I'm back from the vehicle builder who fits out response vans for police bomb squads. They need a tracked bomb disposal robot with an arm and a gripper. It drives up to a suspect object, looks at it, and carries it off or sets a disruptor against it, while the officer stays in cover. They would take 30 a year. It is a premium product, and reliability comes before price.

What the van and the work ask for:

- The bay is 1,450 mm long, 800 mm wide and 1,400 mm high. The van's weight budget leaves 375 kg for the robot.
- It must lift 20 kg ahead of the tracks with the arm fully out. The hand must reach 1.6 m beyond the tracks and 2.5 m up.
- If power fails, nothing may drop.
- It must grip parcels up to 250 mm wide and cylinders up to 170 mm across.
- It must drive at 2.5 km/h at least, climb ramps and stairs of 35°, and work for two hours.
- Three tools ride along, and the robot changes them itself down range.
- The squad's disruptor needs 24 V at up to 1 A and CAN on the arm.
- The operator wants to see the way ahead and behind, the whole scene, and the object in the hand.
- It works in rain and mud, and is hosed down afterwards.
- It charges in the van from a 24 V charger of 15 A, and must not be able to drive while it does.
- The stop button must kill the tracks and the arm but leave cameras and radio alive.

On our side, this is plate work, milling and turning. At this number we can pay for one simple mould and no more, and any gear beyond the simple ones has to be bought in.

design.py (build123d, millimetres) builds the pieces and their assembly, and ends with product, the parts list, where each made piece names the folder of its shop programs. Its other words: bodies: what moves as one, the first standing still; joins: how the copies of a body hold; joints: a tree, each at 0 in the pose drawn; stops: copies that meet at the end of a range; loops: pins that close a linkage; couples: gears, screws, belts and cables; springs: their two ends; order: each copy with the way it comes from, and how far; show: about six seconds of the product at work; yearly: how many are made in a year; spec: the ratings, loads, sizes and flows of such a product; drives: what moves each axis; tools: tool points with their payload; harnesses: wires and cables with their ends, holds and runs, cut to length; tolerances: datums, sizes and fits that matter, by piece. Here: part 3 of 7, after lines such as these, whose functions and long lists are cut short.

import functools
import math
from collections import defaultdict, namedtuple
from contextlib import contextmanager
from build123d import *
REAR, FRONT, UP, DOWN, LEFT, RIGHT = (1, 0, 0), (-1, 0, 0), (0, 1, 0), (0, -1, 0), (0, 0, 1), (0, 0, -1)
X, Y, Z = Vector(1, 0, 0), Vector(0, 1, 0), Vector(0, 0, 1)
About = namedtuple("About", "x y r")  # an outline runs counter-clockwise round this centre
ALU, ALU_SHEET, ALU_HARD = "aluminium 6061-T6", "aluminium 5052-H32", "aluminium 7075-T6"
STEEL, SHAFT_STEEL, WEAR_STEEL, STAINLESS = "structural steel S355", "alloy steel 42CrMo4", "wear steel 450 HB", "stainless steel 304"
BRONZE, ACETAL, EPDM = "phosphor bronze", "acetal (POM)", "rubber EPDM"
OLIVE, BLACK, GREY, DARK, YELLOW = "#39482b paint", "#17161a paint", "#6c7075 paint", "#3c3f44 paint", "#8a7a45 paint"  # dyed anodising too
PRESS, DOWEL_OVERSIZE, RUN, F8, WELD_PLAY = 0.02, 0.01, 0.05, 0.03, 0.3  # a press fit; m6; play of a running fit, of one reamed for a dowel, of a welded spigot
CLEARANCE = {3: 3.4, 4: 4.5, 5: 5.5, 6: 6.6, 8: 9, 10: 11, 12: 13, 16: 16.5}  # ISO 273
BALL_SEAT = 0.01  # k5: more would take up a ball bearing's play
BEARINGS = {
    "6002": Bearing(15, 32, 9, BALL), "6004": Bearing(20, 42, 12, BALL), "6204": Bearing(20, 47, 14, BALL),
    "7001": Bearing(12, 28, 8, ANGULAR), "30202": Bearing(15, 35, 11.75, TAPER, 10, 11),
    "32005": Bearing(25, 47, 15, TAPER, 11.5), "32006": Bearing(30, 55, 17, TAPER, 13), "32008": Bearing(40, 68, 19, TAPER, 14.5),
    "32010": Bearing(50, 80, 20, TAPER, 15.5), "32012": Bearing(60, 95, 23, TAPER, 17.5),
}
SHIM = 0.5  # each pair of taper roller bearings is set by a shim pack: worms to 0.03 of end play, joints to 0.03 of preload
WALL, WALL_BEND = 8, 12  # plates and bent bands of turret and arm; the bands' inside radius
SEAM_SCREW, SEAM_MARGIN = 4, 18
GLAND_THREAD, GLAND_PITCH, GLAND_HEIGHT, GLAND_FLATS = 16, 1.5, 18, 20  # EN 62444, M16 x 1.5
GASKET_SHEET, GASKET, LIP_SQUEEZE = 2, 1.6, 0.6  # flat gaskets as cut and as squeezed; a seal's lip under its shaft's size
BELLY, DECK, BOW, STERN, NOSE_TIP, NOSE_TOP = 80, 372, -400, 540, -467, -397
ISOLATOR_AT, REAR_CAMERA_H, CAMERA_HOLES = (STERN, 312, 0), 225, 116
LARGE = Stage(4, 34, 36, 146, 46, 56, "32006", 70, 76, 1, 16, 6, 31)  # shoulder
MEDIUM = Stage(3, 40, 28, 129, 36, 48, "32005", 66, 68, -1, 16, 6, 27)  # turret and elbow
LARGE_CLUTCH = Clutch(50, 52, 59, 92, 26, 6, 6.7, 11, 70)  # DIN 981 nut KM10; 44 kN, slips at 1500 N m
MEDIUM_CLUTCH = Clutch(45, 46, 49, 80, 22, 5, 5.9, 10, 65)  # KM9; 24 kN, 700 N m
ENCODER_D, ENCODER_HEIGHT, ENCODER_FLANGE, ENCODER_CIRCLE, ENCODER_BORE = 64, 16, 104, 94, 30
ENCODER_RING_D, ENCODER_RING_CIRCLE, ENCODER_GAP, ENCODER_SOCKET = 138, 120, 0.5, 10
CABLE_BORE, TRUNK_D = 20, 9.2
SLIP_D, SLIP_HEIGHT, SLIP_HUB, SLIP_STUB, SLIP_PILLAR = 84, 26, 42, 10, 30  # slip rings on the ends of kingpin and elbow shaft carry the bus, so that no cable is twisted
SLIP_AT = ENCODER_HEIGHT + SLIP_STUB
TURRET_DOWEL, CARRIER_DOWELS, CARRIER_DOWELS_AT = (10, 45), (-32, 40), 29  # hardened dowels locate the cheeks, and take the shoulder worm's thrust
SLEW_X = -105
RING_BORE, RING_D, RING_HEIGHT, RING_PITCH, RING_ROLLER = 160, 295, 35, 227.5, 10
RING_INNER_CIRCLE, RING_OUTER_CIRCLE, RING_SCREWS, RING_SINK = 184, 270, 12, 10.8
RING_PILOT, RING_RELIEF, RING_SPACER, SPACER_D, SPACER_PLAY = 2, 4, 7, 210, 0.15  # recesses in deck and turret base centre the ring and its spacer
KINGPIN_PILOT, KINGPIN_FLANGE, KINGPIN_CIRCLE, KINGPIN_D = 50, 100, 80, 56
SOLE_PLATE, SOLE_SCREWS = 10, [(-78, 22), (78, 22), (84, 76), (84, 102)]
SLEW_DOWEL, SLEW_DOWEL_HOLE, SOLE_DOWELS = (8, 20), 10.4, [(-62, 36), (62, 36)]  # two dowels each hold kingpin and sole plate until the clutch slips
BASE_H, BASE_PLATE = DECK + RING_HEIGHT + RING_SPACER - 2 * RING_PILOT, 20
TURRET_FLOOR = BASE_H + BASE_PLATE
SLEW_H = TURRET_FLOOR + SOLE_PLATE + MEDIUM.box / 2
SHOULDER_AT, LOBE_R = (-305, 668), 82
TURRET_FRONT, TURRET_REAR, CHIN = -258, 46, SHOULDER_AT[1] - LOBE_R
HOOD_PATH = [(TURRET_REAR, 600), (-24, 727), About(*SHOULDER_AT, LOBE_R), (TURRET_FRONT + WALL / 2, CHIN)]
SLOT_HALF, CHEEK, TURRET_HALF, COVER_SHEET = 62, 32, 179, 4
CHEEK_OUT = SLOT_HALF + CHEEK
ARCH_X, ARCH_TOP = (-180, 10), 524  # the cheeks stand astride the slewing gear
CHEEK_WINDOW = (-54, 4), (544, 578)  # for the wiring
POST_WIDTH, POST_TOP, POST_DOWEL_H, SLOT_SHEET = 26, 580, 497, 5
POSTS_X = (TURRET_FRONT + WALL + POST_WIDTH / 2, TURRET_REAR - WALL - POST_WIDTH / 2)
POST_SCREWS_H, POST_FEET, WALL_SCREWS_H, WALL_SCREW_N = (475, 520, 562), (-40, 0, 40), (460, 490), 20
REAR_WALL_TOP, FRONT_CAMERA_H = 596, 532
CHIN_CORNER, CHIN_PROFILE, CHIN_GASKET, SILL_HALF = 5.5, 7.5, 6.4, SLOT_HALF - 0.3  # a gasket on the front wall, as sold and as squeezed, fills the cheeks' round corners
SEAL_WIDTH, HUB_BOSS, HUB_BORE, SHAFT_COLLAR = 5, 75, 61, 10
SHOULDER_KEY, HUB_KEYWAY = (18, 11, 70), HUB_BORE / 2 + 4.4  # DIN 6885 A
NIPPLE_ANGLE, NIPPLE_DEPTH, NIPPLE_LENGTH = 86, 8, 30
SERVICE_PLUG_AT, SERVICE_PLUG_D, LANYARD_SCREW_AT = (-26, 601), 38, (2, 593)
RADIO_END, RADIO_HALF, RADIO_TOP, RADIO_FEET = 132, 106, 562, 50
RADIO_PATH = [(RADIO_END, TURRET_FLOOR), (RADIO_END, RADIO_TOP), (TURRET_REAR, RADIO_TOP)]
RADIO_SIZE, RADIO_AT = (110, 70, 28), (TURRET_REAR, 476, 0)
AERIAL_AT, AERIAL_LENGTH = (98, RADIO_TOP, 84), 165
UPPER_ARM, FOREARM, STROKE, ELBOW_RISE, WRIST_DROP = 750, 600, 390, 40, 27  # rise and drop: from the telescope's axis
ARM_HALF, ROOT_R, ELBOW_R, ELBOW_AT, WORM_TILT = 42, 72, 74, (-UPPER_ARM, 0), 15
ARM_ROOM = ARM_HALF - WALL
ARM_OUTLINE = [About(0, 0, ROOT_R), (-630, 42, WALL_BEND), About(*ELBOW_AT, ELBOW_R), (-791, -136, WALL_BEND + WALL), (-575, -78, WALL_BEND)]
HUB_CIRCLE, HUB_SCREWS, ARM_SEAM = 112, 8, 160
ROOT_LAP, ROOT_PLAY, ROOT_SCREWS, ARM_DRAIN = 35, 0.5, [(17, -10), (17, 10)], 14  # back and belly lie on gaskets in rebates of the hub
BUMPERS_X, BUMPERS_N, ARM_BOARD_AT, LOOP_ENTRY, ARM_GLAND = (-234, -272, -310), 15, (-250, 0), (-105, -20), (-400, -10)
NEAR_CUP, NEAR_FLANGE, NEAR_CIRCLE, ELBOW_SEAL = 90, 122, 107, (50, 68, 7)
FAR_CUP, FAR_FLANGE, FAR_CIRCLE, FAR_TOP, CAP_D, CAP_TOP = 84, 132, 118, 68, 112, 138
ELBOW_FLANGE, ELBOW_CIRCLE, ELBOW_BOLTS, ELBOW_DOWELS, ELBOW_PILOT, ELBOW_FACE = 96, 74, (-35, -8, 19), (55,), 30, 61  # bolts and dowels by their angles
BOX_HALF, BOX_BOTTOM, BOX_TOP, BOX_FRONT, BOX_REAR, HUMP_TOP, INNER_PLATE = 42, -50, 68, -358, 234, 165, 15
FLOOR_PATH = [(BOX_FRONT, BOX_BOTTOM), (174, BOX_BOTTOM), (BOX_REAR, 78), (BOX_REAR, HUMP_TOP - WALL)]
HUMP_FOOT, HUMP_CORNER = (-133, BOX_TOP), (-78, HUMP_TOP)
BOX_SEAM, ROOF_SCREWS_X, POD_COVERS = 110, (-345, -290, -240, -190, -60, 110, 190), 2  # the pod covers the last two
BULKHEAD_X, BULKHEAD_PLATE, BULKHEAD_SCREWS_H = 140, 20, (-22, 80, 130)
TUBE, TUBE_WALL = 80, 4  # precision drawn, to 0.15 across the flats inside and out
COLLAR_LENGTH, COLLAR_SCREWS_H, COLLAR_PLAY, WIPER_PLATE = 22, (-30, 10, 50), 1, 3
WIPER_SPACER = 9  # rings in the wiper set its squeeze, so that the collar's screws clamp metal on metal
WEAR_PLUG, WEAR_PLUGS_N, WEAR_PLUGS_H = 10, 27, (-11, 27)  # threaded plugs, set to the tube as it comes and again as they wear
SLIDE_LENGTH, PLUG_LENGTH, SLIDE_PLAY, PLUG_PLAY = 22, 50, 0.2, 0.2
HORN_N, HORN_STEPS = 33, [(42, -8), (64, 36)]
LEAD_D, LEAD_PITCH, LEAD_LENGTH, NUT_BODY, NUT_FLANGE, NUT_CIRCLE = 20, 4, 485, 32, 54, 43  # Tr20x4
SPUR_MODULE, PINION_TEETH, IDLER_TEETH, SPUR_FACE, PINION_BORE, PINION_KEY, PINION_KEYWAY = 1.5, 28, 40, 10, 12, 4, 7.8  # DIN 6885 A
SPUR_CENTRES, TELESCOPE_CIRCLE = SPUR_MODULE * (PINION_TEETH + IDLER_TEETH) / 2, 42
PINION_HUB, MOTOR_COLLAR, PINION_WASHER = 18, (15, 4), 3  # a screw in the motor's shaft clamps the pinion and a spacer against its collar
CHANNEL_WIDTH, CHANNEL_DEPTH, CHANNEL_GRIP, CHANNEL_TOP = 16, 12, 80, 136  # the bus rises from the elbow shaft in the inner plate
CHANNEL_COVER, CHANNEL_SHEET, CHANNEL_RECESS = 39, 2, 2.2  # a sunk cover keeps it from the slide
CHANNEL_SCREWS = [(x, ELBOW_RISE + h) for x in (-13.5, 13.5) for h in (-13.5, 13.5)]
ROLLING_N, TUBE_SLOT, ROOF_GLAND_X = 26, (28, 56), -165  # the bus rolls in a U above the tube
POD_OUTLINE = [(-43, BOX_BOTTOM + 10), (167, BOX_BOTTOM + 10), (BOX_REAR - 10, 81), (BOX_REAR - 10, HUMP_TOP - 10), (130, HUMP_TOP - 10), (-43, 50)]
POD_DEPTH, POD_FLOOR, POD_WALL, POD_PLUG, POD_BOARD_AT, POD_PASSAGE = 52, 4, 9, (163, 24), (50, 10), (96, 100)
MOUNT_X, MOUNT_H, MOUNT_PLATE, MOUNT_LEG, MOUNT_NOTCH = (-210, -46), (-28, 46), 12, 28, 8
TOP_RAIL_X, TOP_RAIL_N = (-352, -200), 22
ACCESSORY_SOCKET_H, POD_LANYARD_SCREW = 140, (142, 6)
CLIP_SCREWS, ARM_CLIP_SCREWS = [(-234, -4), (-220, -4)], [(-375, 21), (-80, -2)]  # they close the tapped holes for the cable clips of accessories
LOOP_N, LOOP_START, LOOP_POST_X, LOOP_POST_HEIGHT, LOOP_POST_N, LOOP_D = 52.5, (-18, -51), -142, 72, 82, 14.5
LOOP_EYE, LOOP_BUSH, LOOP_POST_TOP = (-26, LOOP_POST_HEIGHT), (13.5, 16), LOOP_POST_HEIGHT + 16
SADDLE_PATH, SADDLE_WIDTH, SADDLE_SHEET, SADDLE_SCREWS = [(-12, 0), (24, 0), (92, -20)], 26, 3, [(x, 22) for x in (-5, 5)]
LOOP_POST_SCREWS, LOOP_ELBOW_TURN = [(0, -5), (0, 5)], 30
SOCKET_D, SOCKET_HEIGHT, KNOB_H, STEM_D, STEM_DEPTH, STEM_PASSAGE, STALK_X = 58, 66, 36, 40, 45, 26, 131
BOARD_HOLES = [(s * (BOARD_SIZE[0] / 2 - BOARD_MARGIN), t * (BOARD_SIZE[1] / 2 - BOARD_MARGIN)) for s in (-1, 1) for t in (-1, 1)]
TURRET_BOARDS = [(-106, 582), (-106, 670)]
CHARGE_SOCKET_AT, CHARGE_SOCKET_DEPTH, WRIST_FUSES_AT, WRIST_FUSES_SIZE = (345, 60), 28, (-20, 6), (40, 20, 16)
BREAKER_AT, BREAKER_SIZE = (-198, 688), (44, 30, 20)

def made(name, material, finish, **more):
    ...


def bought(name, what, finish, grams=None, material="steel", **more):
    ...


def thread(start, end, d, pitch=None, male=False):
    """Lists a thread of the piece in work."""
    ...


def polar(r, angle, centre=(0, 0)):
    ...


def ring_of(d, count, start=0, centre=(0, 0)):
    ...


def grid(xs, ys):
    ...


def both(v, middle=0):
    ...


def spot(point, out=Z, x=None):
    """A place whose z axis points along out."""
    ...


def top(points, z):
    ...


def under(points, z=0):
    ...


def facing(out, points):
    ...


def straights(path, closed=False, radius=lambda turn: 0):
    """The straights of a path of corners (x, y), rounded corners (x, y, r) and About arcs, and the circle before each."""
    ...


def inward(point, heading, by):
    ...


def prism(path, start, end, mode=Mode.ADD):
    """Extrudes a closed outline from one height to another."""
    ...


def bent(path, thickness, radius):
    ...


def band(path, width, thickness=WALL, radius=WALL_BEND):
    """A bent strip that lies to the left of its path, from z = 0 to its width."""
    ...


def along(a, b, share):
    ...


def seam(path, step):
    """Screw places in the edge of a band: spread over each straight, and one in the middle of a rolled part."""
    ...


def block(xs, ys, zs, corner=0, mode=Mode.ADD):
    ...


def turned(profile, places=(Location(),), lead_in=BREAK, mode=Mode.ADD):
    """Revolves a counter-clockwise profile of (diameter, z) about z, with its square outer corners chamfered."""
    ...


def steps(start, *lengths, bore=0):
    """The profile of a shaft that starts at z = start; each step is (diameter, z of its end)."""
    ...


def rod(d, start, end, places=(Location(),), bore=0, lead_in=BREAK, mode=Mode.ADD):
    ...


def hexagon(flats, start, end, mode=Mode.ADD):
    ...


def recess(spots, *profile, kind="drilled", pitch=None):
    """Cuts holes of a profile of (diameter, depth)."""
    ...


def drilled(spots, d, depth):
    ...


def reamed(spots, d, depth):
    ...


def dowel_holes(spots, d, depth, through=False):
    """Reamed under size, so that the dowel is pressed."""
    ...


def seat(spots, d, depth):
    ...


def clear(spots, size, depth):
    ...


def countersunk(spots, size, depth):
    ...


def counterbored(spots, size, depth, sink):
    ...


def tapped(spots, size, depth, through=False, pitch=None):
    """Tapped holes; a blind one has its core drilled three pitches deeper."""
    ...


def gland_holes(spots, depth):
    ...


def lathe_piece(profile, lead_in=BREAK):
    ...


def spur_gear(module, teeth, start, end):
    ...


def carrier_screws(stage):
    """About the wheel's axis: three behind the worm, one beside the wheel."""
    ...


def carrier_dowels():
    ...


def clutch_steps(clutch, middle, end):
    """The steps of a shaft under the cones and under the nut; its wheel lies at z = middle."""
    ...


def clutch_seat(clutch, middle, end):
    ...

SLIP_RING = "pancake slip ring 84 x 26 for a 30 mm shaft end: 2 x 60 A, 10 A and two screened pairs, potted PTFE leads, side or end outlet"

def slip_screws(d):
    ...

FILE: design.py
@bought("Slip ring rotor", SLIP_RING, "aluminium", 90, "aluminium")
def make_slip_ring_rotor():  # z = 0 is the end of the shaft, whose bore it shuts
    with BuildPart() as rotor:
        turned(steps(1 - SLIP_STUB, (SLIP_HUB, 1.5), (ENCODER_BORE, 5), (SLIP_HUB, 11)))
        seat(under([(0, 0)], 1 - SLIP_STUB), ENCODER_BORE, SLIP_STUB - 1)
        tapped(slip_screws(SLIP_HUB), 4, (SLIP_HUB - ENCODER_BORE) / 2 + 0.3, True)
    return rotor.part


@bought("Slip ring stator", SLIP_RING, "black plastic", 210, "aluminium")
def make_slip_ring_stator():  # it rides on the rotor; its fork lies loosely round a pillar
    with BuildPart() as stator:
        rod(SLIP_D, 2, 2 + SLIP_HEIGHT)
        block(both(8), (0, ENCODER_CIRCLE / 2 + 4), (2, 4))
        block(both(4.2), (SLIP_D / 2 + 0.5, SLIP_D), (2, 4), mode=Mode.SUBTRACT)
        recess(under([(0, 0)], 2), (ENCODER_BORE + 0.1, 0), (ENCODER_BORE + 0.1, 2.95), (SLIP_HUB + 0.1, 2.95), (SLIP_HUB + 0.1, 9.05))
    return stator.part


@bought("Slip ring pillar", f"steel hexagon pillar M4, 7 across flats, {SLIP_PILLAR} high, with 10 mm stud", "zinc steel", 10)
def make_slip_ring_pillar():
    with BuildPart() as pillar:
        hexagon(7, 0, SLIP_PILLAR)
        rod(4, -10, 0, lead_in=0)
        thread((0, 0, 0), (0, 0, -10), 4, male=True)
    return pillar.part


@bought("Set screw", "set screw ISO4029 M4x6", "blackened steel", 0.4)
def make_set_screw():
    with BuildPart() as screw:
        rod(4, 0, 6)
        hexagon(2, 3.5, 6, Mode.SUBTRACT)
        thread((0, 0, 6), (0, 0, 0), 4, male=True)
    return screw.part


# Turret
SLEWING_RING = "sealed, bolted crossed roller bearing 160 x 295 x 35, static 173 kN"


def roller_track(gap):
    low, high = both(RING_ROLLER, RING_HEIGHT / 2)
    return [(RING_PITCH + gap, 0), (RING_PITCH + gap, low), (RING_PITCH + gap + 2 * RING_ROLLER, RING_HEIGHT / 2), (RING_PITCH + gap, high), (RING_PITCH + gap, RING_HEIGHT)]


@bought("Slewing bearing outer ring", SLEWING_RING, "blackened steel", 6546, "bearing steel")
def make_slewing_bearing_outer_ring():
    with BuildPart() as ring:
        turned([(RING_D, 0), (RING_D, RING_HEIGHT), *roller_track(0.2)[::-1]], lead_in=1.5)
        counterbored(top(ring_of(RING_OUTER_CIRCLE, RING_SCREWS), RING_HEIGHT), 10, RING_HEIGHT, RING_SINK)
    return ring.part


@bought("Slewing bearing inner ring", SLEWING_RING, "blackened steel", 4854, "bearing steel")
def make_slewing_bearing_inner_ring():
    with BuildPart() as ring:
        turned([(RING_BORE, 0), *roller_track(0), (RING_BORE, RING_HEIGHT)], lead_in=1.5)
        tapped(top(ring_of(RING_INNER_CIRCLE, RING_SCREWS), RING_HEIGHT), 10, RING_HEIGHT, True)
    return ring.part


@made("Slewing spacer", ALU, "aluminium")
def make_slewing_spacer():  # its spigot enters the inner ring
    with BuildPart() as spacer:
        turned(steps(-8, (RING_BORE - RUN, 0), (SPACER_D - SPACER_PLAY, RING_SPACER), bore=RING_BORE - 16))
        clear(top(ring_of(RING_INNER_CIRCLE, RING_SCREWS), RING_SPACER), 10, RING_SPACER)
    return spacer.part


@made("Kingpin", SHAFT_STEEL, "blackened steel")
def make_kingpin():  # z = 0 is the middle of the wheel
    foot, neck = DECK - RING_RELIEF - SLEW_H, MEDIUM.box / 2 + WALL
    with BuildPart() as pin:
        turned(steps(foot - 14, (KINGPIN_PILOT - RUN, foot), (KINGPIN_FLANGE, foot + 10), (KINGPIN_D, -MEDIUM_CLUTCH.half), *clutch_steps(MEDIUM_CLUTCH, 0, neck - 1),
                     (ENCODER_BORE - RUN, neck + SLIP_AT), bore=CABLE_BORE))
        clutch_seat(MEDIUM_CLUTCH, 0, neck - 1)
        clear(under(ring_of(KINGPIN_CIRCLE, 6, 90), foot), 8, 10)
        reamed(under(ring_of(KINGPIN_CIRCLE, 2), foot), SLEW_DOWEL[0] + F8, 10)
    return pin.part


def slew_to_base(points):
    return [(y, -x) for x, y in points]


def post_feet():
    return grid([x - SLEW_X for x in POSTS_X], POST_FEET)


@made("Turret base", ALU, BLACK)
def make_turret_base():
    t, (front, rear, end) = BASE_PLATE, (x - SLEW_X for x in (TURRET_FRONT, TURRET_REAR, RADIO_END))
    half = [(front, TURRET_HALF), (rear, TURRET_HALF), (rear, RADIO_HALF + COVER_SHEET, 12), (end + 2, RADIO_HALF + COVER_SHEET)]
    with BuildPart() as base:
        prism([(p[0], -p[1], *p[2:]) for p in half] + half[::-1], 0, t)
        drilled(top([(0, 0)], t), KINGPIN_D + 8, t)
        drilled(under([(0, 0)]), SPACER_D, RING_PILOT)
        counterbored(top(ring_of(RING_INNER_CIRCLE, RING_SCREWS), t), 10, t, 11)
        counterbored(under(post_feet()), 10, t, 11)
        tapped(top(slew_to_base(SOLE_SCREWS), t), 8, t, True)
        dowel_holes(top(slew_to_base(SOLE_DOWELS), t), SLEW_DOWEL[0], SLEW_DOWEL_HOLE)
        counterbored(under(grid([end - WALL / 2], both(RADIO_FEET))), 4, t, 12)
        tapped([spot((0, s * TURRET_HALF, t / 2), Y * s) for s in both(1)], SEAM_SCREW, 10)
    return base.part


@made("Sole plate", ALU, "aluminium")
def make_sole_plate():  # it lets the slewing worm be set into mesh, and is then reamed with the base and dowelled
    t = SOLE_PLATE
    with BuildPart() as plate:
        prism([(-90, 10, 8), (-62, 10, 4), (-38, 54, 20), (34, 54, 20), (42, 34, 8), (62, 10, 4), (94, 10, 8), (94, 114, 8), (-50, 114, 8), (-90, 40, 8)], 0, t)
        countersunk(under(carrier_screws(MEDIUM)), 8, t)
        clear(top(SOLE_SCREWS, t), 8, t)
        reamed(top(SOLE_DOWELS, t), SLEW_DOWEL[0] + F8, t)
    return plate.part


@made("Encoder bridge", ALU, "aluminium")
def make_encoder_bridge():
    feet = carrier_screws(MEDIUM)[:2]
    with BuildPart() as bridge:
        prism([About(0, 0, ENCODER_FLANGE / 2 + 2), *(About(*p, 9) for p in feet)], 0, WALL)
        drilled(top([(0, 0)], WALL), MEDIUM_CLUTCH.nut_d + 7, WALL)
        clear(top(feet, WALL), 8, WALL)
        tapped(top(ring_of(ENCODER_CIRCLE, 3, 90), WALL), 4, WALL, True)
    return bridge.part


@made("Encoder ring", ALU, "aluminium")
def make_encoder_ring():
    with BuildPart() as ring:
        rod(ENCODER_RING_D, 0, WALL, bore=ENCODER_BORE + 4, lead_in=0)
        clear(top(ring_of(ENCODER_RING_CIRCLE, 4, 45), WALL), 5, WALL)
        tapped(top(ring_of(ENCODER_CIRCLE, 3, 90), WALL), 4, WALL, True)
    return ring.part


@made("Turret post", ALU, BLACK)
def make_turret_post():
    ends = grid([0], POST_SCREWS_H)
    with BuildPart() as post:
        block(both(POST_WIDTH / 2), (TURRET_FLOOR, POST_TOP), both(SLOT_HALF))
        tapped(top(ends, SLOT_HALF) + under(ends, -SLOT_HALF) + facing(DOWN, [(0, TURRET_FLOOR, n) for n in POST_FEET]), 10, 23)
        dowel_holes(top([(0, POST_DOWEL_H)], SLOT_HALF) + under([(0, POST_DOWEL_H)], -SLOT_HALF), TURRET_DOWEL[0], 18)
        tapped(facing(UP, [(0, POST_TOP, n) for n in both(WALL_SCREW_N)]), 5, 12)
        tapped(facing(REAR, [(POST_WIDTH / 2, h, n) for h, n in grid(WALL_SCREWS_H, both(WALL_SCREW_N))]), 6, 14)
        drilled(facing(REAR, [(POST_WIDTH / 2, FRONT_CAMERA_H, 0)]), 24, POST_WIDTH)
    return post.part


def wall_seam(top_edge):
    return TURRET_FLOOR + 12, 512, top_edge - 14


def turret_wall(top_edge, unit_h, unit_holes, notch=0):
    """Across the turret, z outward; a camera or the radio is screwed to it."""
    with BuildPart() as wall:
        block(both(TURRET_HALF), (TURRET_FLOOR, top_edge), (0, WALL))
        for s in both(1) if notch else ():
            block((s * SILL_HALF, s * TURRET_HALF), (top_edge - notch, top_edge), (0, WALL), mode=Mode.SUBTRACT)
        countersunk(top(grid(both(WALL_SCREW_N), WALL_SCREWS_H), WALL), 6, WALL)
        drilled(top([(0, FRONT_CAMERA_H)], WALL), 24, WALL)
        tapped(top(grid(both(unit_holes / 2), [unit_h]), WALL), 5, WALL, True)
        tapped([spot((s * TURRET_HALF, h, WALL / 2), X * s) for s in both(1) for h in wall_seam(top_edge)], SEAM_SCREW, 10)
    return wall.part


@made("Turret front wall", ALU_SHEET, BLACK)
def make_turret_front_wall():
    return turret_wall(CHIN, FRONT_CAMERA_H, CAMERA_HOLES, CHIN_GASKET)


@bought("Chin gasket", "soft EPDM quadrant profile 6 x 7.5, 40 Shore A, cut to 118", "black rubber", 6, EPDM)
def make_chin_gasket():  # it seals the front wall to a cheek and its hood
    with BuildPart() as gasket:
        prism([(0, 0), (WALL, 0), (WALL, CHIN_PROFILE, CHIN_CORNER - 1), (0, CHIN_PROFILE)], *both((TURRET_HALF - SILL_HALF + LIP_SQUEEZE) / 2))
    return gasket.part


@made("Turret rear wall", ALU_SHEET, BLACK)
def make_turret_rear_wall():
    return turret_wall(REAR_WALL_TOP, RADIO_AT[1], RADIO_SIZE[0] + 12)


def at_shoulder(points):
    return [(SHOULDER_AT[0] + y, SHOULDER_AT[1] - x) for x, y in points]


def nipple_spot():
    """On the right cheek, between seal and bearing; the left bearing shares the grease of the worm stage."""
    return spot((*polar(LOBE_R, NIPPLE_ANGLE, SHOULDER_AT), -NIPPLE_DEPTH), polar(1, NIPPLE_ANGLE))


@bought("Grease nipple", "long grease nipple DIN71412 A, M6, 30 high", "blackened steel", 8)
def make_grease_nipple():
    with BuildPart() as nipple:
        turned(steps(-5.5, (6, NIPPLE_LENGTH - 7), (4.5, NIPPLE_LENGTH - 4), (6.5, NIPPLE_LENGTH)))
        hexagon(7, 0, 4)
        thread((0, 0, 0), (0, 0, -5.5), 6, male=True)
    return nipple.part

def turret_cheek(s):
    """Carries one shoulder bearing and its seal; z = 0 faces the slot."""
    front, rear, b = TURRET_FRONT + WALL, TURRET_REAR - WALL, BEARINGS["32012"]
    slot, lobe = ((lambda p: under(p)), (lambda p: top(p, CHEEK))) if s > 0 else ((lambda p: top(p, 0)), (lambda p: under(p, -CHEEK)))
    with BuildPart() as cheek:
        prism([(front, TURRET_FLOOR), (ARCH_X[0], TURRET_FLOOR), (ARCH_X[0], ARCH_TOP, 12), (ARCH_X[1], ARCH_TOP, 12), (ARCH_X[1], TURRET_FLOOR), (rear, TURRET_FLOOR),
               along(*HOOD_PATH[:2], WALL / (TURRET_REAR - HOOD_PATH[1][0])), (*HOOD_PATH[1], WALL + WALL_BEND), HOOD_PATH[2], (front, CHIN + 0.2, CHIN_CORNER)], *sorted((0, s * CHEEK)))
        block(*CHEEK_WINDOW, both(WALL), 12, Mode.SUBTRACT)
        prism([(-160, 540, 16), (10, 540, 16), (10, 630, 16), (-34, 710, 16), (-160, 720, 16)], *sorted((s * WALL, s * CHEEK)), Mode.SUBTRACT)
        seat(slot([SHOULDER_AT]), b.housing, SEAL_WIDTH + b.width)
        drilled(slot([SHOULDER_AT]), b.outside - 11, CHEEK)
        counterbored(lobe(grid(POSTS_X, POST_SCREWS_H)), 10, CHEEK, 12)
        reamed(slot(grid(POSTS_X, [POST_DOWEL_H])), TURRET_DOWEL[0] + F8, CHEEK)
        if s > 0:
            counterbored(slot(at_shoulder(carrier_screws(LARGE))), 8, CHEEK, 10)
            dowel_holes(slot(at_shoulder(carrier_dowels())), TURRET_DOWEL[0], CHEEK, True)
            tapped([loop_post_seat() * Pos(0, SLOT_HALF, 0) * p for p in top(LOOP_POST_SCREWS, 0)], 5, 12)
        else:
            tapped(lobe(ring_of(ENCODER_RING_CIRCLE, 4, 45, SHOULDER_AT) + ears_of(BREAKER_AT, 90, BREAKER_SIZE)), 5, 14)
            tapped(under([(x + u, h + v) for x, h in TURRET_BOARDS for u, v in BOARD_HOLES], -WALL), 3, WALL, True)
            tapped([nipple_spot()], 6, 8)
            drilled([nipple_spot()], 4, LOBE_R - b.outside / 2 + 1)
    return cheek.part


@made("Left turret cheek", ALU, BLACK)
def make_left_turret_cheek():
    return turret_cheek(1)


@made("Right turret cheek", ALU, BLACK)
def make_right_turret_cheek():
    return turret_cheek(-1)


@made("Turret hood", ALU_SHEET, BLACK)
def make_turret_hood():
    width = TURRET_HALF - CHEEK_OUT
    with BuildPart() as hood:
        band(HOOD_PATH, width)
        tapped(top(seam(HOOD_PATH, 130), width) + under(seam(HOOD_PATH, 130)), SEAM_SCREW, 10)  # in both edges, so that it serves either side
    return hood.part


def cover_screws():
    return seam(HOOD_PATH, 130) + grid([TURRET_FRONT + WALL / 2], wall_seam(CHIN)) + grid([TURRET_REAR - WALL / 2], wall_seam(REAR_WALL_TOP)) + [(SLEW_X, BASE_H + BASE_PLATE / 2)]


def turret_side(thickness):
    prism([(TURRET_FRONT, BASE_H, 3), (TURRET_REAR, BASE_H, 3), HOOD_PATH[0], (*HOOD_PATH[1], WALL + WALL_BEND), HOOD_PATH[2], (TURRET_FRONT, CHIN, 3)], 0, thickness)
    clear(top(cover_screws(), thickness), SEAM_SCREW, thickness)


@made("Turret gasket", EPDM, "black rubber")
def make_turret_gasket():
    with BuildPart() as gasket:
        turret_side(GASKET_SHEET)
        extrude(Face(gasket.faces().sort_by(Axis.Z)[0].outer_wire().offset_2d(-2 * WALL)), GASKET_SHEET, dir=Z, mode=Mode.SUBTRACT)
    return gasket.part


@made("Turret cover", ALU_SHEET, BLACK)
def make_turret_cover():
    with BuildPart() as cover:
        turret_side(COVER_SHEET)
        clear(top([SERVICE_PLUG_AT], COVER_SHEET), GLAND_THREAD, COVER_SHEET)
        tapped(top([LANYARD_SCREW_AT], COVER_SHEET), SEAM_SCREW, COVER_SHEET, True)
    return cover.part


@made("Service plug", STAINLESS, "stainless steel")
def make_service_plug():
    with BuildPart() as plug:
        turned([(0, -10), (GLAND_THREAD, -10), (GLAND_THREAD, 0), (SERVICE_PLUG_D, 0), (SERVICE_PLUG_D, 6), (SERVICE_PLUG_D - 8, 10), (0, 10)])
        recess(top(grid(both(10), [0]), 10), (4, 0), (4, 5), (0, 6.2))  # for a pin spanner
        thread((0, 0, -10), (0, 0, -3), GLAND_THREAD, GLAND_PITCH, True)
    return plug.part


@made("Slot floor", ALU_SHEET, BLACK)
def make_slot_floor():
    with BuildPart() as floor:
        block((TURRET_FRONT + WALL + 0.5, TURRET_REAR - WALL - 0.5), both(SLOT_HALF - 0.5), (0, SLOT_SHEET))
        clear(top(grid(POSTS_X, both(WALL_SCREW_N)), SLOT_SHEET), 5, SLOT_SHEET)
        gland_holes(top([LOOP_START], SLOT_SHEET), SLOT_SHEET)
    return floor.part


@made("Slot gasket", EPDM, "black rubber")
def make_slot_gasket():  # under the slot's floor; its edges press on cheeks and walls, and rain runs off over the front wall
    lip = LIP_SQUEEZE / 2
    with BuildPart() as gasket:
        block((TURRET_FRONT + WALL - lip, TURRET_REAR - WALL + lip), both(SLOT_HALF + lip), (0, GASKET_SHEET))
        block((POSTS_X[0] + POST_WIDTH / 2, POSTS_X[1] - POST_WIDTH / 2), both(36), (0, GASKET_SHEET), 6, Mode.SUBTRACT)
        clear(top(grid(POSTS_X, both(WALL_SCREW_N)), GASKET_SHEET), 5, GASKET_SHEET)
        clear(top([LOOP_START], GASKET_SHEET), GLAND_THREAD, GASKET_SHEET)
    return gasket.part


@made("Radio housing", ALU_SHEET, BLACK)
def make_radio_housing():
    with BuildPart() as housing:
        band(RADIO_PATH, 2 * RADIO_HALF)
        tapped(top(seam(RADIO_PATH, 70), 2 * RADIO_HALF) + under(seam(RADIO_PATH, 70)), SEAM_SCREW, 10)
        tapped(facing(DOWN, [(RADIO_END - WALL / 2, TURRET_FLOOR, n) for n in both(RADIO_FEET, RADIO_HALF)]), 4, 10)
        gland_holes(facing(UP, [(*AERIAL_AT[:2], RADIO_HALF + AERIAL_AT[2])]), WALL)
    return housing.part


@made("Radio cover", ALU_SHEET, BLACK)
def make_radio_cover():
    with BuildPart() as cover:
        prism([(TURRET_REAR, TURRET_FLOOR), RADIO_PATH[0], (*RADIO_PATH[1], WALL + WALL_BEND), RADIO_PATH[2]], 0, COVER_SHEET)
        clear(top(seam(RADIO_PATH, 70), COVER_SHEET), SEAM_SCREW, COVER_SHEET)
    return cover.part


def key_outline():
    width, _, length = SHOULDER_KEY
    with BuildSketch(Plane.YZ.offset(HUB_BORE / 2 - 7)) as outline:
        SlotOverall(length, width, rotation=90)
    return outline.sketch


@made("Shoulder shaft", SHAFT_STEEL, "blackened steel")
def make_shoulder_shaft():  # the hub is pressed up to the collar
    b, span, middle, end = BEARINGS["32012"], SLOT_HALF + SEAL_WIDTH, CHEEK_OUT + LARGE.box / 2, TURRET_HALF - 2
    with BuildPart() as shaft:
        turned(steps(-CHEEK_OUT - WALL - ENCODER_HEIGHT, (ENCODER_BORE - RUN, -span - b.width), (b.journal, -span), (HUB_BOSS, SHAFT_COLLAR - span), (HUB_BORE + 2 * PRESS, SLOT_HALF),
                     (b.journal, middle - LARGE_CLUTCH.half), *clutch_steps(LARGE_CLUTCH, middle, end)))
        clutch_seat(LARGE_CLUTCH, middle, end)
        extrude(key_outline(), SHOULDER_KEY[1], mode=Mode.SUBTRACT)
    return shaft.part


@bought("Shoulder key", "parallel key DIN6885 A 18 x 11 x 70", "ground steel", 103)
def make_shoulder_key():
    with BuildPart() as key:
        extrude(key_outline(), SHOULDER_KEY[1])
    return key.part


def lip_seal(bore, outside, width):
    lip, rim = bore - LIP_SQUEEZE, outside + 0.3
    return lathe_piece([(bore + 4, 0), (rim, 0), (rim, width), (outside - 4, width), (outside - 4, 1.5), (bore + 6, 1.5), (bore + 3, width - 1), (lip, width - 1), (lip, width - 2)], 0)


@bought("Shoulder seal", "shaft seal 75 x 95 x 5, NBR", "black rubber", 22, "rubber NBR")
def make_shoulder_seal():
    return lip_seal(HUB_BOSS, BEARINGS["32012"].outside, SEAL_WIDTH)


# Upper arm
def root_laps():
    """Where back and belly leave the hub's rim: x along the band, z outward."""
    lines = straights(ARM_OUTLINE, True)[0]
    return [spot(lines[k][end], inward((0, 0), lines[k][2], -1), Vector(lines[k][1 - end]) - Vector(lines[k][end])) for k, end in ((0, 0), (4, 1))]


def arm_bands():
    """The back and the belly of the upper arm: they start on the hub and meet ahead of the elbow. The belly comes off for the elbow's drive and board."""
    lines = straights(ARM_OUTLINE, True)[0]
    corner = lambda k: ARM_OUTLINE[k][:2]
    back, belly = (tuple((at * Pos(ROOT_PLAY, 0)).position)[:2] for at in root_laps())
    return [back, corner(1), ARM_OUTLINE[2], along(*lines[2][:2], 0.495)], [along(*lines[2][:2], 0.5), corner(3), corner(4), belly]


def root_screws(laps, depth=0, middle=0):
    return [Pos(0, 0, middle) * at * s for at in laps for s in top(ROOT_SCREWS, -depth)]


def arm_drain(n):
    """In the belly's front, just above its lowest corner, ahead of the worm."""
    _, corner, heading = bent(arm_bands()[1], WALL, WALL_BEND)[0][0]
    return spot((*polar(-ARM_DRAIN, math.degrees(heading), corner), n), inward((0, 0), heading, -1))


def arm_seam():
    return [p for path in arm_bands() for p in seam(path, ARM_SEAM)]


def elbow_gear():
    """The worm lies below the wheel, and its motor rises into the arm."""
    return spot(ELBOW_AT, LEFT, polar(-1, WORM_TILT))


def at_elbow(points):
    return [tuple((elbow_gear() * Pos(p)).position)[:2] for p in points]


def bumper_spots(n):
    a, b, heading = straights(ARM_OUTLINE, True)[0][4]
    return [spot((*along(a, b, (x - a[0]) / (b[0] - a[0])), n), inward((0, 0), heading, -1)) for x in BUMPERS_X]


def upper_arm_plate(s):
    outside = (lambda p: top(p, WALL)) if s > 0 else under
    with BuildPart() as plate:
        prism(ARM_OUTLINE, 0, WALL)
        drilled(outside([(0, 0)]), HUB_BOSS + 0.3, WALL)
        reamed(outside([ELBOW_AT]), NEAR_CUP if s > 0 else FAR_CUP, WALL)
        countersunk(outside(ring_of(HUB_CIRCLE, HUB_SCREWS) + at_elbow(carrier_screws(MEDIUM)[:3 - s])), 8, WALL)
        clear(outside(arm_seam()), SEAM_SCREW, WALL)
        tapped(outside(at_elbow(ring_of(NEAR_CIRCLE if s > 0 else FAR_CIRCLE, 6))), 5, WALL, True)
        gland_holes(outside([LOOP_ENTRY if s > 0 else ARM_GLAND]), WALL)
        if s > 0:
            tapped(outside(ARM_CLIP_SCREWS), SEAM_SCREW, WALL, True)
            tapped(under([(ARM_BOARD_AT[0] + u, ARM_BOARD_AT[1] + v) for u, v in BOARD_HOLES]), 3, WALL, True)
    return plate.part


@made("Left upper arm plate", ALU, BLACK)
def make_left_upper_arm_plate():
    return upper_arm_plate(1)


@made("Right upper arm plate", ALU, BLACK)
def make_right_upper_arm_plate():
    return upper_arm_plate(-1)


def edge_band(path, width, step):
    band(path, width)
    tapped(top(seam(path, step), width) + under(seam(path, step)), SEAM_SCREW, 12)


@made("Upper arm back", ALU_SHEET, BLACK)
def make_upper_arm_back():
    with BuildPart() as back:
        edge_band(arm_bands()[0], 2 * ARM_ROOM, ARM_SEAM)
        countersunk(root_screws(root_laps()[:1], middle=ARM_ROOM), 5, WALL)
    return back.part


@made("Upper arm belly", ALU_SHEET, BLACK)
def make_upper_arm_belly():
    with BuildPart() as belly:
        edge_band(arm_bands()[1], 2 * ARM_ROOM, ARM_SEAM)
        countersunk(root_screws(root_laps()[1:], middle=ARM_ROOM), 5, WALL)
        gland_holes([arm_drain(ARM_ROOM)], WALL)
        tapped(bumper_spots(ARM_ROOM + BUMPERS_N), 6, WALL, True)
    return belly.part


@bought("Arm bumper", "rubber buffer 16 x 20 with M6 stud", "black rubber", 8, "rubber NR")
def make_arm_bumper():
    thread((0, 0, 0), (0, 0, -8), 6, male=True)
    return lathe_piece(steps(-8, (6, 0), (16, 20)), 1)


@made("Shoulder hub", ALU_HARD, BLACK)
def make_shoulder_hub():
    end = SLOT_HALF + SEAL_WIDTH
    with BuildPart() as hub:
        turned(steps(SHAFT_COLLAR - end, (HUB_BOSS, -ARM_ROOM), (2 * ROOT_R, ARM_ROOM), (HUB_BOSS, end - SHIM), bore=HUB_BORE))
        block((0, HUB_KEYWAY), both(SHOULDER_KEY[0] / 2), both(end), mode=Mode.SUBTRACT)
        tapped(top(ring_of(HUB_CIRCLE, HUB_SCREWS), ARM_ROOM) + under(ring_of(HUB_CIRCLE, HUB_SCREWS), -ARM_ROOM), 8, 19)
        with Locations(*root_laps()):
            Box(ROOT_R, 2 * ARM_HALF, 2 * (WALL + GASKET), align=(Align.MIN, Align.CENTER, Align.CENTER), mode=Mode.SUBTRACT)
        tapped(root_screws(root_laps(), WALL + GASKET), 5, 12)
    return hub.part


@made("Root gasket", EPDM, "black rubber")
def make_root_gasket():  # its ends press on the arm's side plates
    with BuildPart() as gasket:
        block((0, ROOT_LAP), both(ARM_ROOM + LIP_SQUEEZE / 2), (0, GASKET_SHEET))
        clear(top(ROOT_SCREWS, GASKET_SHEET), 5, GASKET_SHEET)
    return gasket.part


def on_elbow_flange(angles, rise=0):
    """Pairs of places; the bolts are reached between the lead screw and the roof."""
    return [(s * x, h) for x, h in (polar(ELBOW_CIRCLE / 2, angle, (0, rise)) for angle in angles) for s in both(1)]


@made("Elbow shaft", SHAFT_STEEL, "blackened steel")
def make_elbow_shaft():
    near, far = BEARINGS["32010"], BEARINGS["32008"]
    with BuildPart() as shaft:
        turned(steps(-ELBOW_FACE - 3, (ELBOW_PILOT - RUN, -ELBOW_FACE), (ELBOW_FLANGE, 10 - ELBOW_FACE), (near.journal, -MEDIUM_CLUTCH.half), *clutch_steps(MEDIUM_CLUTCH, 0, ARM_HALF + 1 - SHIM),
                     (far.journal, ARM_HALF + 1 + far.width), (ENCODER_BORE - RUN, FAR_TOP + SLIP_AT), bore=CABLE_BORE))
        clutch_seat(MEDIUM_CLUTCH, 0, ARM_HALF + 1 - SHIM)
        tapped(under(on_elbow_flange(ELBOW_BOLTS), -ELBOW_FACE), 8, 10, True)
        dowel_holes(under(on_elbow_flange(ELBOW_DOWELS), -ELBOW_FACE), 8, 10, True)
    return shaft.part


@made("Elbow output cup", ALU, BLACK)
def make_elbow_output_cup():
    b, face, rim = BEARINGS["32010"], -ARM_HALF - 8, 18 - ARM_HALF
    with BuildPart() as cup:
        turned([(ELBOW_SEAL[1], face), (NEAR_FLANGE, face), (NEAR_FLANGE, -ARM_HALF), (NEAR_CUP - RUN, -ARM_HALF), (NEAR_CUP - RUN, rim), (b.housing, rim), (b.housing, -ARM_HALF), (ELBOW_SEAL[1], -ARM_HALF)])
        countersunk(under(ring_of(NEAR_CIRCLE, 6), face), 5, 8)
    return cup.part


@bought("Elbow seal", "shaft seal 50 x 68 x 7, NBR", "black rubber", 18, "rubber NBR")
def make_elbow_seal():
    return lip_seal(*ELBOW_SEAL)


def cap_screws(d):
    return [spot((*polar(d / 2, a), FAR_TOP - 8), polar(1, a)) for a in (30, 150, 270)]


@made("Elbow encoder cup", ALU, BLACK)
def make_elbow_encoder_cup():
    b, rim = BEARINGS["32008"], ARM_HALF - 6
    floor = ARM_HALF + 1 + b.width
    with BuildPart() as cup:
        turned([(b.housing, rim), (FAR_CUP - RUN, rim), (FAR_CUP - RUN, ARM_HALF), (FAR_FLANGE, ARM_HALF), (FAR_FLANGE, ARM_HALF + 8), (ENCODER_FLANGE + 1, ARM_HALF + 8), (ENCODER_FLANGE + 1, FAR_TOP),
                (b.outside - 8, FAR_TOP), (b.outside - 8, floor), (b.housing, floor)])
        countersunk(top(ring_of(FAR_CIRCLE, 6), ARM_HALF + 8), 5, 8)
        tapped(top(ring_of(ENCODER_CIRCLE, 3, 90), FAR_TOP), 4, 9)
        tapped(cap_screws(ENCODER_FLANGE + 1), 4, 9)
    return cup.part


@made("Elbow cap", ALU, BLACK)
def make_elbow_cap():
    rim, bore = FAR_TOP - 15, ENCODER_FLANGE + 1.2
    with BuildPart() as cap:
        turned([(bore, rim), (CAP_D, rim), (CAP_D, CAP_TOP - 3), (CAP_D - 6, CAP_TOP), (0, CAP_TOP), (0, CAP_TOP - 6), (bore, CAP_TOP - 6)])
        clear(cap_screws(CAP_D), 4, 5)
        gland_holes(top([(0, 0)], CAP_TOP), 6)
    return cap.part


def loop_post_seat():
    a, b, heading = bent(HOOD_PATH, WALL, WALL_BEND)[0][1]
    return spot((*along(a, b, (LOOP_POST_X - a[0]) / (b[0] - a[0])), LOOP_POST_N), inward((0, 0), heading, -1), polar(-1, math.degrees(heading)))


@bought("Loop bush", "slit rubber cable sleeve 13.5 x 16 x 20", "black rubber", 1, EPDM)
def make_loop_bush():
    return lathe_piece(steps(-10, (LOOP_BUSH[1], 10), bore=LOOP_BUSH[0]), 0)


@made("Loop post", ALU, BLACK)
def make_loop_post():
    inner, outer = both(SADDLE_WIDTH / 2, LOOP_EYE[0] + 2)
    with BuildPart() as post:
        prism([(-20, 0), (12, 0), (12, 10), (outer, 10), (outer, LOOP_POST_TOP), (inner, LOOP_POST_TOP), (inner, LOOP_POST_HEIGHT - 10, 10), (-20, 16, 10)], -10, 10)
        drilled(top([LOOP_EYE], 10), LOOP_BUSH[1], 20)
        clear(facing(UP, [(y, 10, 0) for _, y in LOOP_POST_SCREWS]), 5, 10)
        tapped(facing(UP, [(inner + n, LOOP_POST_TOP, x) for x, n in SADDLE_SCREWS]), 4, 8)
    return post.part


def saddle_screws():
    return facing(UP, [(x, SADDLE_SHEET, n) for x, n in SADDLE_SCREWS])


@made("Loop saddle", ALU_SHEET, "aluminium")
def make_loop_saddle():  # it guards the crown of the loop
    with BuildPart() as saddle:
        band(SADDLE_PATH, SADDLE_WIDTH, SADDLE_SHEET, SADDLE_SHEET + 1)
        clear(saddle_screws(), 4, SADDLE_SHEET)
    return saddle.part


@bought("Loop elbow", "90 degree conduit fitting M16 x 1.5", "nickel", 30, "brass")
def make_loop_elbow():
    rise = LOOP_N - ARM_HALF
    with BuildPart() as elbow:
        turned(steps(-6, (GLAND_THREAD, 0), (22, rise + 8.8)))
        rod(17, 0, 20, [spot((0, 0, rise), FRONT)])
        drilled(under([(0, 0)], -6), 13.5, rise + 13.5)
        drilled([spot((-20, 0, rise), FRONT)], LOOP_D, 20)
        thread((0, 0, 0), (0, 0, -6), GLAND_THREAD, GLAND_PITCH, True)
    return elbow.part


# Forearm and telescope
def hump_path():
    return [(BOX_REAR, HUMP_TOP), HUMP_CORNER, along(HUMP_CORNER, HUMP_FOOT, 0.958)]


def hump_gland():
    a, b, heading = bent(hump_path(), WALL, WALL_BEND)[0][1]
    return spot((*along(a, b, 0.35), BOX_HALF + ROLLING_N), inward((0, 0), heading, -1))


def roof_screws():
    return grid(ROOF_SCREWS_X, [BOX_TOP - WALL / 2])


def box_seam():
    return seam(FLOOR_PATH, BOX_SEAM) + seam(hump_path(), BOX_SEAM) + roof_screws()


def bulkhead_screws():
    return grid([BULKHEAD_X + BULKHEAD_PLATE / 2], BULKHEAD_SCREWS_H)


def mount_screws():
    return grid((MOUNT_X[0] + MOUNT_LEG / 2, MOUNT_X[1] - MOUNT_LEG / 2), (MOUNT_H[0] + 12, MOUNT_H[1] - 12))


def pod_line(inset, radius):
    """The pod's outline, moved inward."""
    circles = straights([(*p, inset + radius) for p in POD_OUTLINE], True)[1]
    return [About(x, y, radius) for x, y, _ in circles]


def pod_screws():
    lines = straights(pod_line(POD_WALL / 2, 12), True)[0]
    return [along(*lines[k][:2], share) for k, share in ((0, 0.05), (0, 0.95), (2, 0.5), (4, 0.1), (4, 0.7))]


def box_plate(thickness, collar_z):
    bend = WALL + WALL_BEND
    prism([FLOOR_PATH[0], (*FLOOR_PATH[1], bend), (*FLOOR_PATH[2], bend), (BOX_REAR, HUMP_TOP), (*HUMP_CORNER, bend), (*HUMP_FOOT, 8), (BOX_FRONT, BOX_TOP)], 0, thickness)
    tapped(facing(FRONT, [(BOX_FRONT, h, collar_z) for h in COLLAR_SCREWS_H]), 5, 15)


@made("Forearm inner plate", ALU, BLACK)
def make_forearm_inner_plate():
    t = INNER_PLATE
    with BuildPart() as plate:
        box_plate(t, t - WALL / 2)
        prism([About(0, h, CHANNEL_WIDTH / 2) for h in (ELBOW_RISE, CHANNEL_TOP)], t - CHANNEL_DEPTH, t, Mode.SUBTRACT)
        block(both(CHANNEL_COVER / 2 + 0.3), both(CHANNEL_COVER / 2 + 0.3, ELBOW_RISE), (t - CHANNEL_RECESS, t), 6.5, Mode.SUBTRACT)
        tapped(top(CHANNEL_SCREWS, t - CHANNEL_RECESS), 3, 7)
        reamed(top([(0, ELBOW_RISE)], t), ELBOW_PILOT, t)
        counterbored(top(on_elbow_flange(ELBOW_BOLTS, ELBOW_RISE), t), 8, t, 8.5)
        reamed(top(on_elbow_flange(ELBOW_DOWELS, ELBOW_RISE), t), 8 + F8, t)
        countersunk(under(box_seam()), SEAM_SCREW, t)
        countersunk(under(bulkhead_screws()), 6, t)
    return plate.part


@made("Channel cover", ALU_SHEET, "aluminium")
def make_channel_cover():
    with BuildPart() as cover:
        block(both(CHANNEL_COVER / 2), both(CHANNEL_COVER / 2, ELBOW_RISE), (0, CHANNEL_SHEET), 6.5)
        countersunk(top(CHANNEL_SCREWS, CHANNEL_SHEET), 3, CHANNEL_SHEET)
    return cover.part


@bought("Channel grommet", "slit rubber cable insert 16 x 11, cable 8.5 to 9.5 mm", "black rubber", 2, EPDM)
def make_channel_grommet():
    with BuildPart() as grommet:
        block(both(CHANNEL_WIDTH / 2), (1 - CHANNEL_DEPTH / 2, CHANNEL_DEPTH / 2), both(6))
        drilled(top([(0, 0)], 6), TRUNK_D, 12)
    return grommet.part


@made("Forearm outer plate", ALU, BLACK)
def make_forearm_outer_plate():
    with BuildPart() as plate:
        box_plate(WALL, WALL / 2)
        clear(top(box_seam()[:-POD_COVERS], WALL), SEAM_SCREW, WALL)
        countersunk(top(box_seam()[-POD_COVERS:], WALL), SEAM_SCREW, WALL)
        countersunk(top(bulkhead_screws(), WALL), 6, WALL)
        tapped(top(mount_screws(), WALL), 8, WALL, True)
        tapped(top(pod_screws() + CLIP_SCREWS, WALL), 4, WALL, True)
        tapped(top([(POD_BOARD_AT[0] + u, POD_BOARD_AT[1] + v) for u, v in BOARD_HOLES], WALL), 3, WALL, True)
        tapped(top(ears_of(WRIST_FUSES_AT, 90, WRIST_FUSES_SIZE), WALL), 5, WALL, True)
        drilled(top([POD_PASSAGE], WALL), 36, WALL)
        dowel_holes(top([telescope_stop()], WALL), 8, WALL, True)
    return plate.part


def telescope_stop():
    return BULKHEAD_X - SLIDE_LENGTH - STROKE - 4, TUBE / 2 + 10


@made("Forearm floor", ALU_SHEET, BLACK)
def make_forearm_floor():
    with BuildPart() as floor:
        edge_band(FLOOR_PATH, 2 * BOX_HALF, BOX_SEAM)
        gland_holes([spot((BOX_REAR, ACCESSORY_SOCKET_H, BOX_HALF), REAR)], WALL)
    return floor.part


@bought("Accessory socket", "sealed panel socket, 4 poles, 4 A, M16 x 1.5, with solder cups and cap", "nickel", 30, "brass")
def make_accessory_socket():  # 24 V and CAN for the firing unit of a disruptor, or another accessory
    thread((0, 0, 0), (0, 0, -10), GLAND_THREAD, GLAND_PITCH, True)
    return lathe_piece(steps(-10, (GLAND_THREAD, 0), (22, 4), (18, 18)))


@made("Forearm hump", ALU_SHEET, BLACK)
def make_forearm_hump():
    with BuildPart() as hump:
        edge_band(hump_path(), 2 * BOX_HALF, BOX_SEAM)
        drilled([spot((STALK_X, HUMP_TOP, BOX_HALF), UP)], STEM_PASSAGE, WALL)
        gland_holes([hump_gland()], WALL)
    return hump.part


def top_rail_screws():
    return [(TOP_RAIL_X[0] + 20, -TOP_RAIL_N), (TOP_RAIL_X[1] - 20, -TOP_RAIL_N)]


@made("Forearm roof", ALU, BLACK)
def make_forearm_roof():  # the slide bears on its underside; two prongs follow the horns through the bulkhead
    end = BULKHEAD_X + HORN_STEPS[-1][0] + 4
    side = [(BOX_FRONT, BOX_HALF), (end, BOX_HALF), (end, HORN_N), (BULKHEAD_X, HORN_N)]
    edges = lambda xs: [spot((x, s * BOX_HALF, WALL / 2), Y * s) for x in xs for s in both(1)]
    with BuildPart() as roof:
        prism([(x, -y) for x, y in side] + side[::-1], 0, WALL)
        tapped(edges(ROOF_SCREWS_X[:-1]), SEAM_SCREW, 12)
        tapped(edges(ROOF_SCREWS_X[-1:]), SEAM_SCREW, BOX_HALF - HORN_N, True)
        tapped(top(top_rail_screws(), WALL), 5, WALL, True)
        gland_holes(top([(ROOF_GLAND_X, ROLLING_N - 8)], WALL), WALL)
    return roof.part


@made("Accessory rail", ALU, "aluminium")
def make_accessory_rail():
    with BuildPart() as rail:
        block(TOP_RAIL_X, both(11, -TOP_RAIL_N), (0, 10), 2)
        clear(top(top_rail_screws(), 10), 5, 10)
    return rail.part


@made("Accessory mount", ALU, "#85878c paint")
def make_accessory_mount():
    (x0, x1), (low, high) = MOUNT_X, MOUNT_H
    with BuildPart() as mount:
        prism([(x0, low, 3), (x0 + MOUNT_LEG, low, 3), (x0 + MOUNT_LEG, MOUNT_NOTCH, 6), (x1 - MOUNT_LEG, MOUNT_NOTCH, 6), (x1 - MOUNT_LEG, low, 3), (x1, low, 3), (x1, high, 3), (x0, high, 3)], 0, MOUNT_PLATE)
        clear(top(mount_screws(), MOUNT_PLATE), 8, MOUNT_PLATE)
        drilled(top(grid(both(38, (x0 + x1) / 2), [(high + MOUNT_NOTCH) / 2]), MOUNT_PLATE), 14, MOUNT_PLATE)
    return mount.part


def collar_screws():
    return grid(both(BOX_HALF + WALL / 2), COLLAR_SCREWS_H)


def collar_plate(thickness, window, corner):
    block((-BOX_HALF - INNER_PLATE, BOX_HALF + WALL + 3), (BOX_BOTTOM, BOX_TOP), (0, thickness), 2)
    block(both(TUBE / 2 + window), both(TUBE / 2 + window), (0, thickness), corner, Mode.SUBTRACT)
    clear(top(collar_screws(), thickness), 5, thickness)


def wear_plugs():
    """Each plug's place on the tube, and how far the collar's outside lies from there."""
    half, z = TUBE / 2, COLLAR_LENGTH / 2
    return ([(spot((n, s * half, z), Y * s), outside - half) for s, outside in ((1, BOX_TOP), (-1, -BOX_BOTTOM)) for n in both(WEAR_PLUGS_N)]
            + [(spot((s * half, h, z), X * s), outside - half) for s, outside in ((1, BOX_HALF + WALL + 3), (-1, BOX_HALF + INNER_PLATE)) for h in WEAR_PLUGS_H])


@made("Guide collar", ALU, BLACK)
def make_guide_collar():
    with BuildPart() as collar:
        collar_plate(COLLAR_LENGTH, COLLAR_PLAY, 5.5)
        for at, wall in wear_plugs():
            gland_holes([at * Pos(0, 0, wall)], wall - COLLAR_PLAY)
    return collar.part


@made("Wear plug", ACETAL, "black plastic")
def make_wear_plug():  # set with a threadlocker for plastics
    with BuildPart() as plug:
        rod(GLAND_THREAD, 0, WEAR_PLUG, lead_in=1)
        recess(top(grid(both(4), [0]), WEAR_PLUG), (2.5, 0), (2.5, 3), (0, 3.75))  # for a pin key
        thread((0, 0, WEAR_PLUG), (0, 0, 0), GLAND_THREAD, GLAND_PITCH, True)
    return plug.part


@made("Tube wiper", "rubber NBR", "black rubber")
def make_tube_wiper():
    with BuildPart() as wiper:
        collar_plate(GASKET_SHEET, -LIP_SQUEEZE / 2, TUBE_WALL + 1)
        drilled(top(collar_screws(), GASKET_SHEET), WIPER_SPACER - 4 * PRESS, GASKET_SHEET)
    return wiper.part


@bought("Wiper spacer", f"stainless spacer ring 5.3 x {WIPER_SPACER} x {GASKET}", "stainless steel", 0.5, "stainless steel")
def make_wiper_spacer():
    return lathe_piece(steps(0, (WIPER_SPACER, GASKET), bore=5.3), 0)


@made("Wiper plate", ALU_SHEET, BLACK)
def make_wiper_plate():
    with BuildPart() as plate:
        collar_plate(WIPER_PLATE, COLLAR_PLAY, 5.5)
    return plate.part


@made("Forearm bulkhead", ALU, "aluminium")
def make_forearm_bulkhead():  # z to the rear
    t, b, motor = BULKHEAD_PLATE, BEARINGS["7001"], (0, 2 * SPUR_CENTRES)
    with BuildPart() as wall:
        block(both(BOX_HALF), (BOX_BOTTOM + WALL, 2 * SPUR_CENTRES + 36), (0, t))
        for s in both(1):  # for the slide's horns and the roof's prongs
            block((s * (HORN_N - 0.5), s * 2 * BOX_HALF), (HORN_STEPS[0][1] - 4, BOX_TOP + 4), (0, t), 3.5, Mode.SUBTRACT)
        seat(top([(0, 0)], t) + under([(0, 0)]), b.housing, b.width)
        reamed(top([(0, 0), motor], t), b.outside - 4, t)
        countersunk(top(ring_of(TELESCOPE_CIRCLE, 4, 45, motor), t), 5, t)
        tapped(top([(0, SPUR_CENTRES)], t), 8, t, True)
        tapped([spot((s * BOX_HALF, h, t / 2), X * s) for h in BULKHEAD_SCREWS_H for s in both(1)], 6, 14)
    return wall.part


def pinion_key(start, mode):
    with BuildSketch(Plane.YZ.offset(PINION_BORE / 2 - 2.5)) as outline:
        with Locations((0, start + SPUR_FACE / 2 + 0.5)):
            SlotOverall(SPUR_FACE - 2, PINION_KEY, rotation=90)
    extrude(outline.sketch, PINION_KEY, mode=mode)


@bought("Pinion key", "parallel key DIN6885 A 4 x 4 x 8", "ground steel", 1)
def make_pinion_key():
    with BuildPart() as key:
        pinion_key(0, Mode.ADD)
    return key.part


TELESCOPE_MOTOR = "planetary gear motor 24 V 120 W, 7:1, 420 rpm, 2.4 N m, with 0.4 N m spring brake and multi-turn encoder"
LEAD_SET = "rolled trapezoidal lead screw Tr20x4, end machined and keyed, with flanged bronze nut"


@bought("Telescope gearmotor", TELESCOPE_MOTOR, DARK, 1700)
def make_telescope_gearmotor():
    with BuildPart() as case:
        turned(steps(-190, (44, -145), (52, -48), (50, -45), (54, 0), (24 - RUN, 3)))
        recess(top([(0, 0)], 3), (MOTOR_COLLAR[0] + 0.1, 0), (MOTOR_COLLAR[0] + 0.1, 12.95), (20.1, 12.95), (20.1, 23.05))
        tapped(top(ring_of(TELESCOPE_CIRCLE, 4, 45), 0), 5, 12)
    return case.part

@bought("Telescope gearmotor output", TELESCOPE_MOTOR, "ground steel", 70)
def make_telescope_gearmotor_output():
    end = BULKHEAD_PLATE + SPUR_FACE + 1
    with BuildPart() as output:
        turned(steps(-20, (20, -10), MOTOR_COLLAR, (PINION_BORE - BALL_SEAT, end)))  # h6
        tapped(top([(0, 0)], end), 4, 10)  # DIN 332 centre thread
        pinion_key(BULKHEAD_PLATE, Mode.SUBTRACT)
    return output.part


@bought("Lead screw", LEAD_SET, "ground steel", 1000)
def make_lead_screw():
    end = BULKHEAD_PLATE + SPUR_FACE + 1
    with BuildPart() as screw:
        turned(steps(-LEAD_LENGTH, (LEAD_D, -8), (16, 0), (BEARINGS["7001"].journal, BULKHEAD_PLATE), (PINION_BORE - PRESS, end), (10, end + 13)))
        pinion_key(BULKHEAD_PLATE, Mode.SUBTRACT)
        thread((0, 0, end), (0, 0, end + 13), 10, male=True)
    return screw.part


@bought("Lead nut", LEAD_SET, "bronze", 250, "bronze")
def make_lead_nut():
    with BuildPart() as nut:
        turned(steps(-30, (NUT_BODY - RUN, 0), (NUT_FLANGE, 8), bore=LEAD_D + 0.1))
        clear(top(ring_of(NUT_CIRCLE, 4, 45), 8), 5, 8)
    return nut.part


@made("Telescope pinion", "steel C45", "blackened steel")
def make_telescope_pinion():
    with BuildPart() as pinion:
        spur_gear(SPUR_MODULE, PINION_TEETH, 2, 2 + SPUR_FACE)
        rod(PINION_HUB, 0, 3, lead_in=0)
        seat(under([(0, 0)]), PINION_BORE, SPUR_FACE + 2)
        block((0, PINION_KEYWAY), both(PINION_KEY / 2), (0, SPUR_FACE + 2), mode=Mode.SUBTRACT)
    return pinion.part


@made("Pinion spacer", STAINLESS, "stainless steel")
def make_pinion_spacer():
    return lathe_piece(steps(MOTOR_COLLAR[1], (PINION_HUB, BULKHEAD_PLATE), bore=PINION_BORE + 0.1), 0.3)


@made("Pinion washer", STAINLESS, "stainless steel")
def make_pinion_washer():
    return lathe_piece(steps(0, (PINION_HUB, PINION_WASHER), bore=CLEARANCE[4]), 0)


@made("Telescope idler gear", BRONZE, "bronze")
def make_telescope_idler_gear():
    with BuildPart() as idler:
        spur_gear(SPUR_MODULE, IDLER_TEETH, 2, 1.9 + SPUR_FACE)
        rod(20, 0.05, 3, lead_in=0)
        seat(top([(0, 0)], 1.9 + SPUR_FACE), 10, SPUR_FACE + 2)
    return idler.part


@bought("Idler stud", "shoulder screw ISO7379 10 x 12, M8", "blackened steel", 22)
def make_idler_stud():
    with BuildPart() as stud:
        turned(steps(-13, (8, 0), (10 - RUN, SPUR_FACE + 2), (16, SPUR_FACE + 9)))
        hexagon(5, SPUR_FACE + 5, SPUR_FACE + 9, Mode.SUBTRACT)
        thread((0, 0, 0), (0, 0, -13), 8, male=True)
    return stud.part


def plug_screws():
    return grid((BULKHEAD_X - SLIDE_LENGTH - 12, BULKHEAD_X - SLIDE_LENGTH - 38), [0])


@made("Slide block", ACETAL, "white plastic")
def make_slide_block():  # z forward from the bulkhead
    side, plug, end = BOX_HALF - SLIDE_PLAY, TUBE / 2 - TUBE_WALL - PLUG_PLAY, SLIDE_LENGTH + PLUG_LENGTH
    low, high = BOX_BOTTOM + WALL + SLIDE_PLAY, BOX_TOP - WALL - SLIDE_PLAY
    with BuildPart() as slide:
        prism([(-side, low, 2), (side, low, 2), (side, high), (HORN_N, high), (HORN_N, TUBE / 2, 10.5), (-HORN_N, TUBE / 2, 10.5), (-HORN_N, high), (-side, high)], 0, SLIDE_LENGTH)
        for s, (length, underside) in grid(both(1), HORN_STEPS):
            block((s * HORN_N, s * side), (underside, high), (-length, 0))
        block(both(plug), both(plug), (SLIDE_LENGTH, end), 4)
        drilled(top([(0, 0)], end), NUT_BODY + 0.5, end)  # the nut finds its place on the screw before it is tightened
        tapped(top(ring_of(NUT_CIRCLE, 4, 45), end), 5, 24)
        tapped([spot((s * plug, 0, BULKHEAD_X - x), X * s) for x, _ in plug_screws() for s in both(1)], 6, 13.5)
    return slide.part
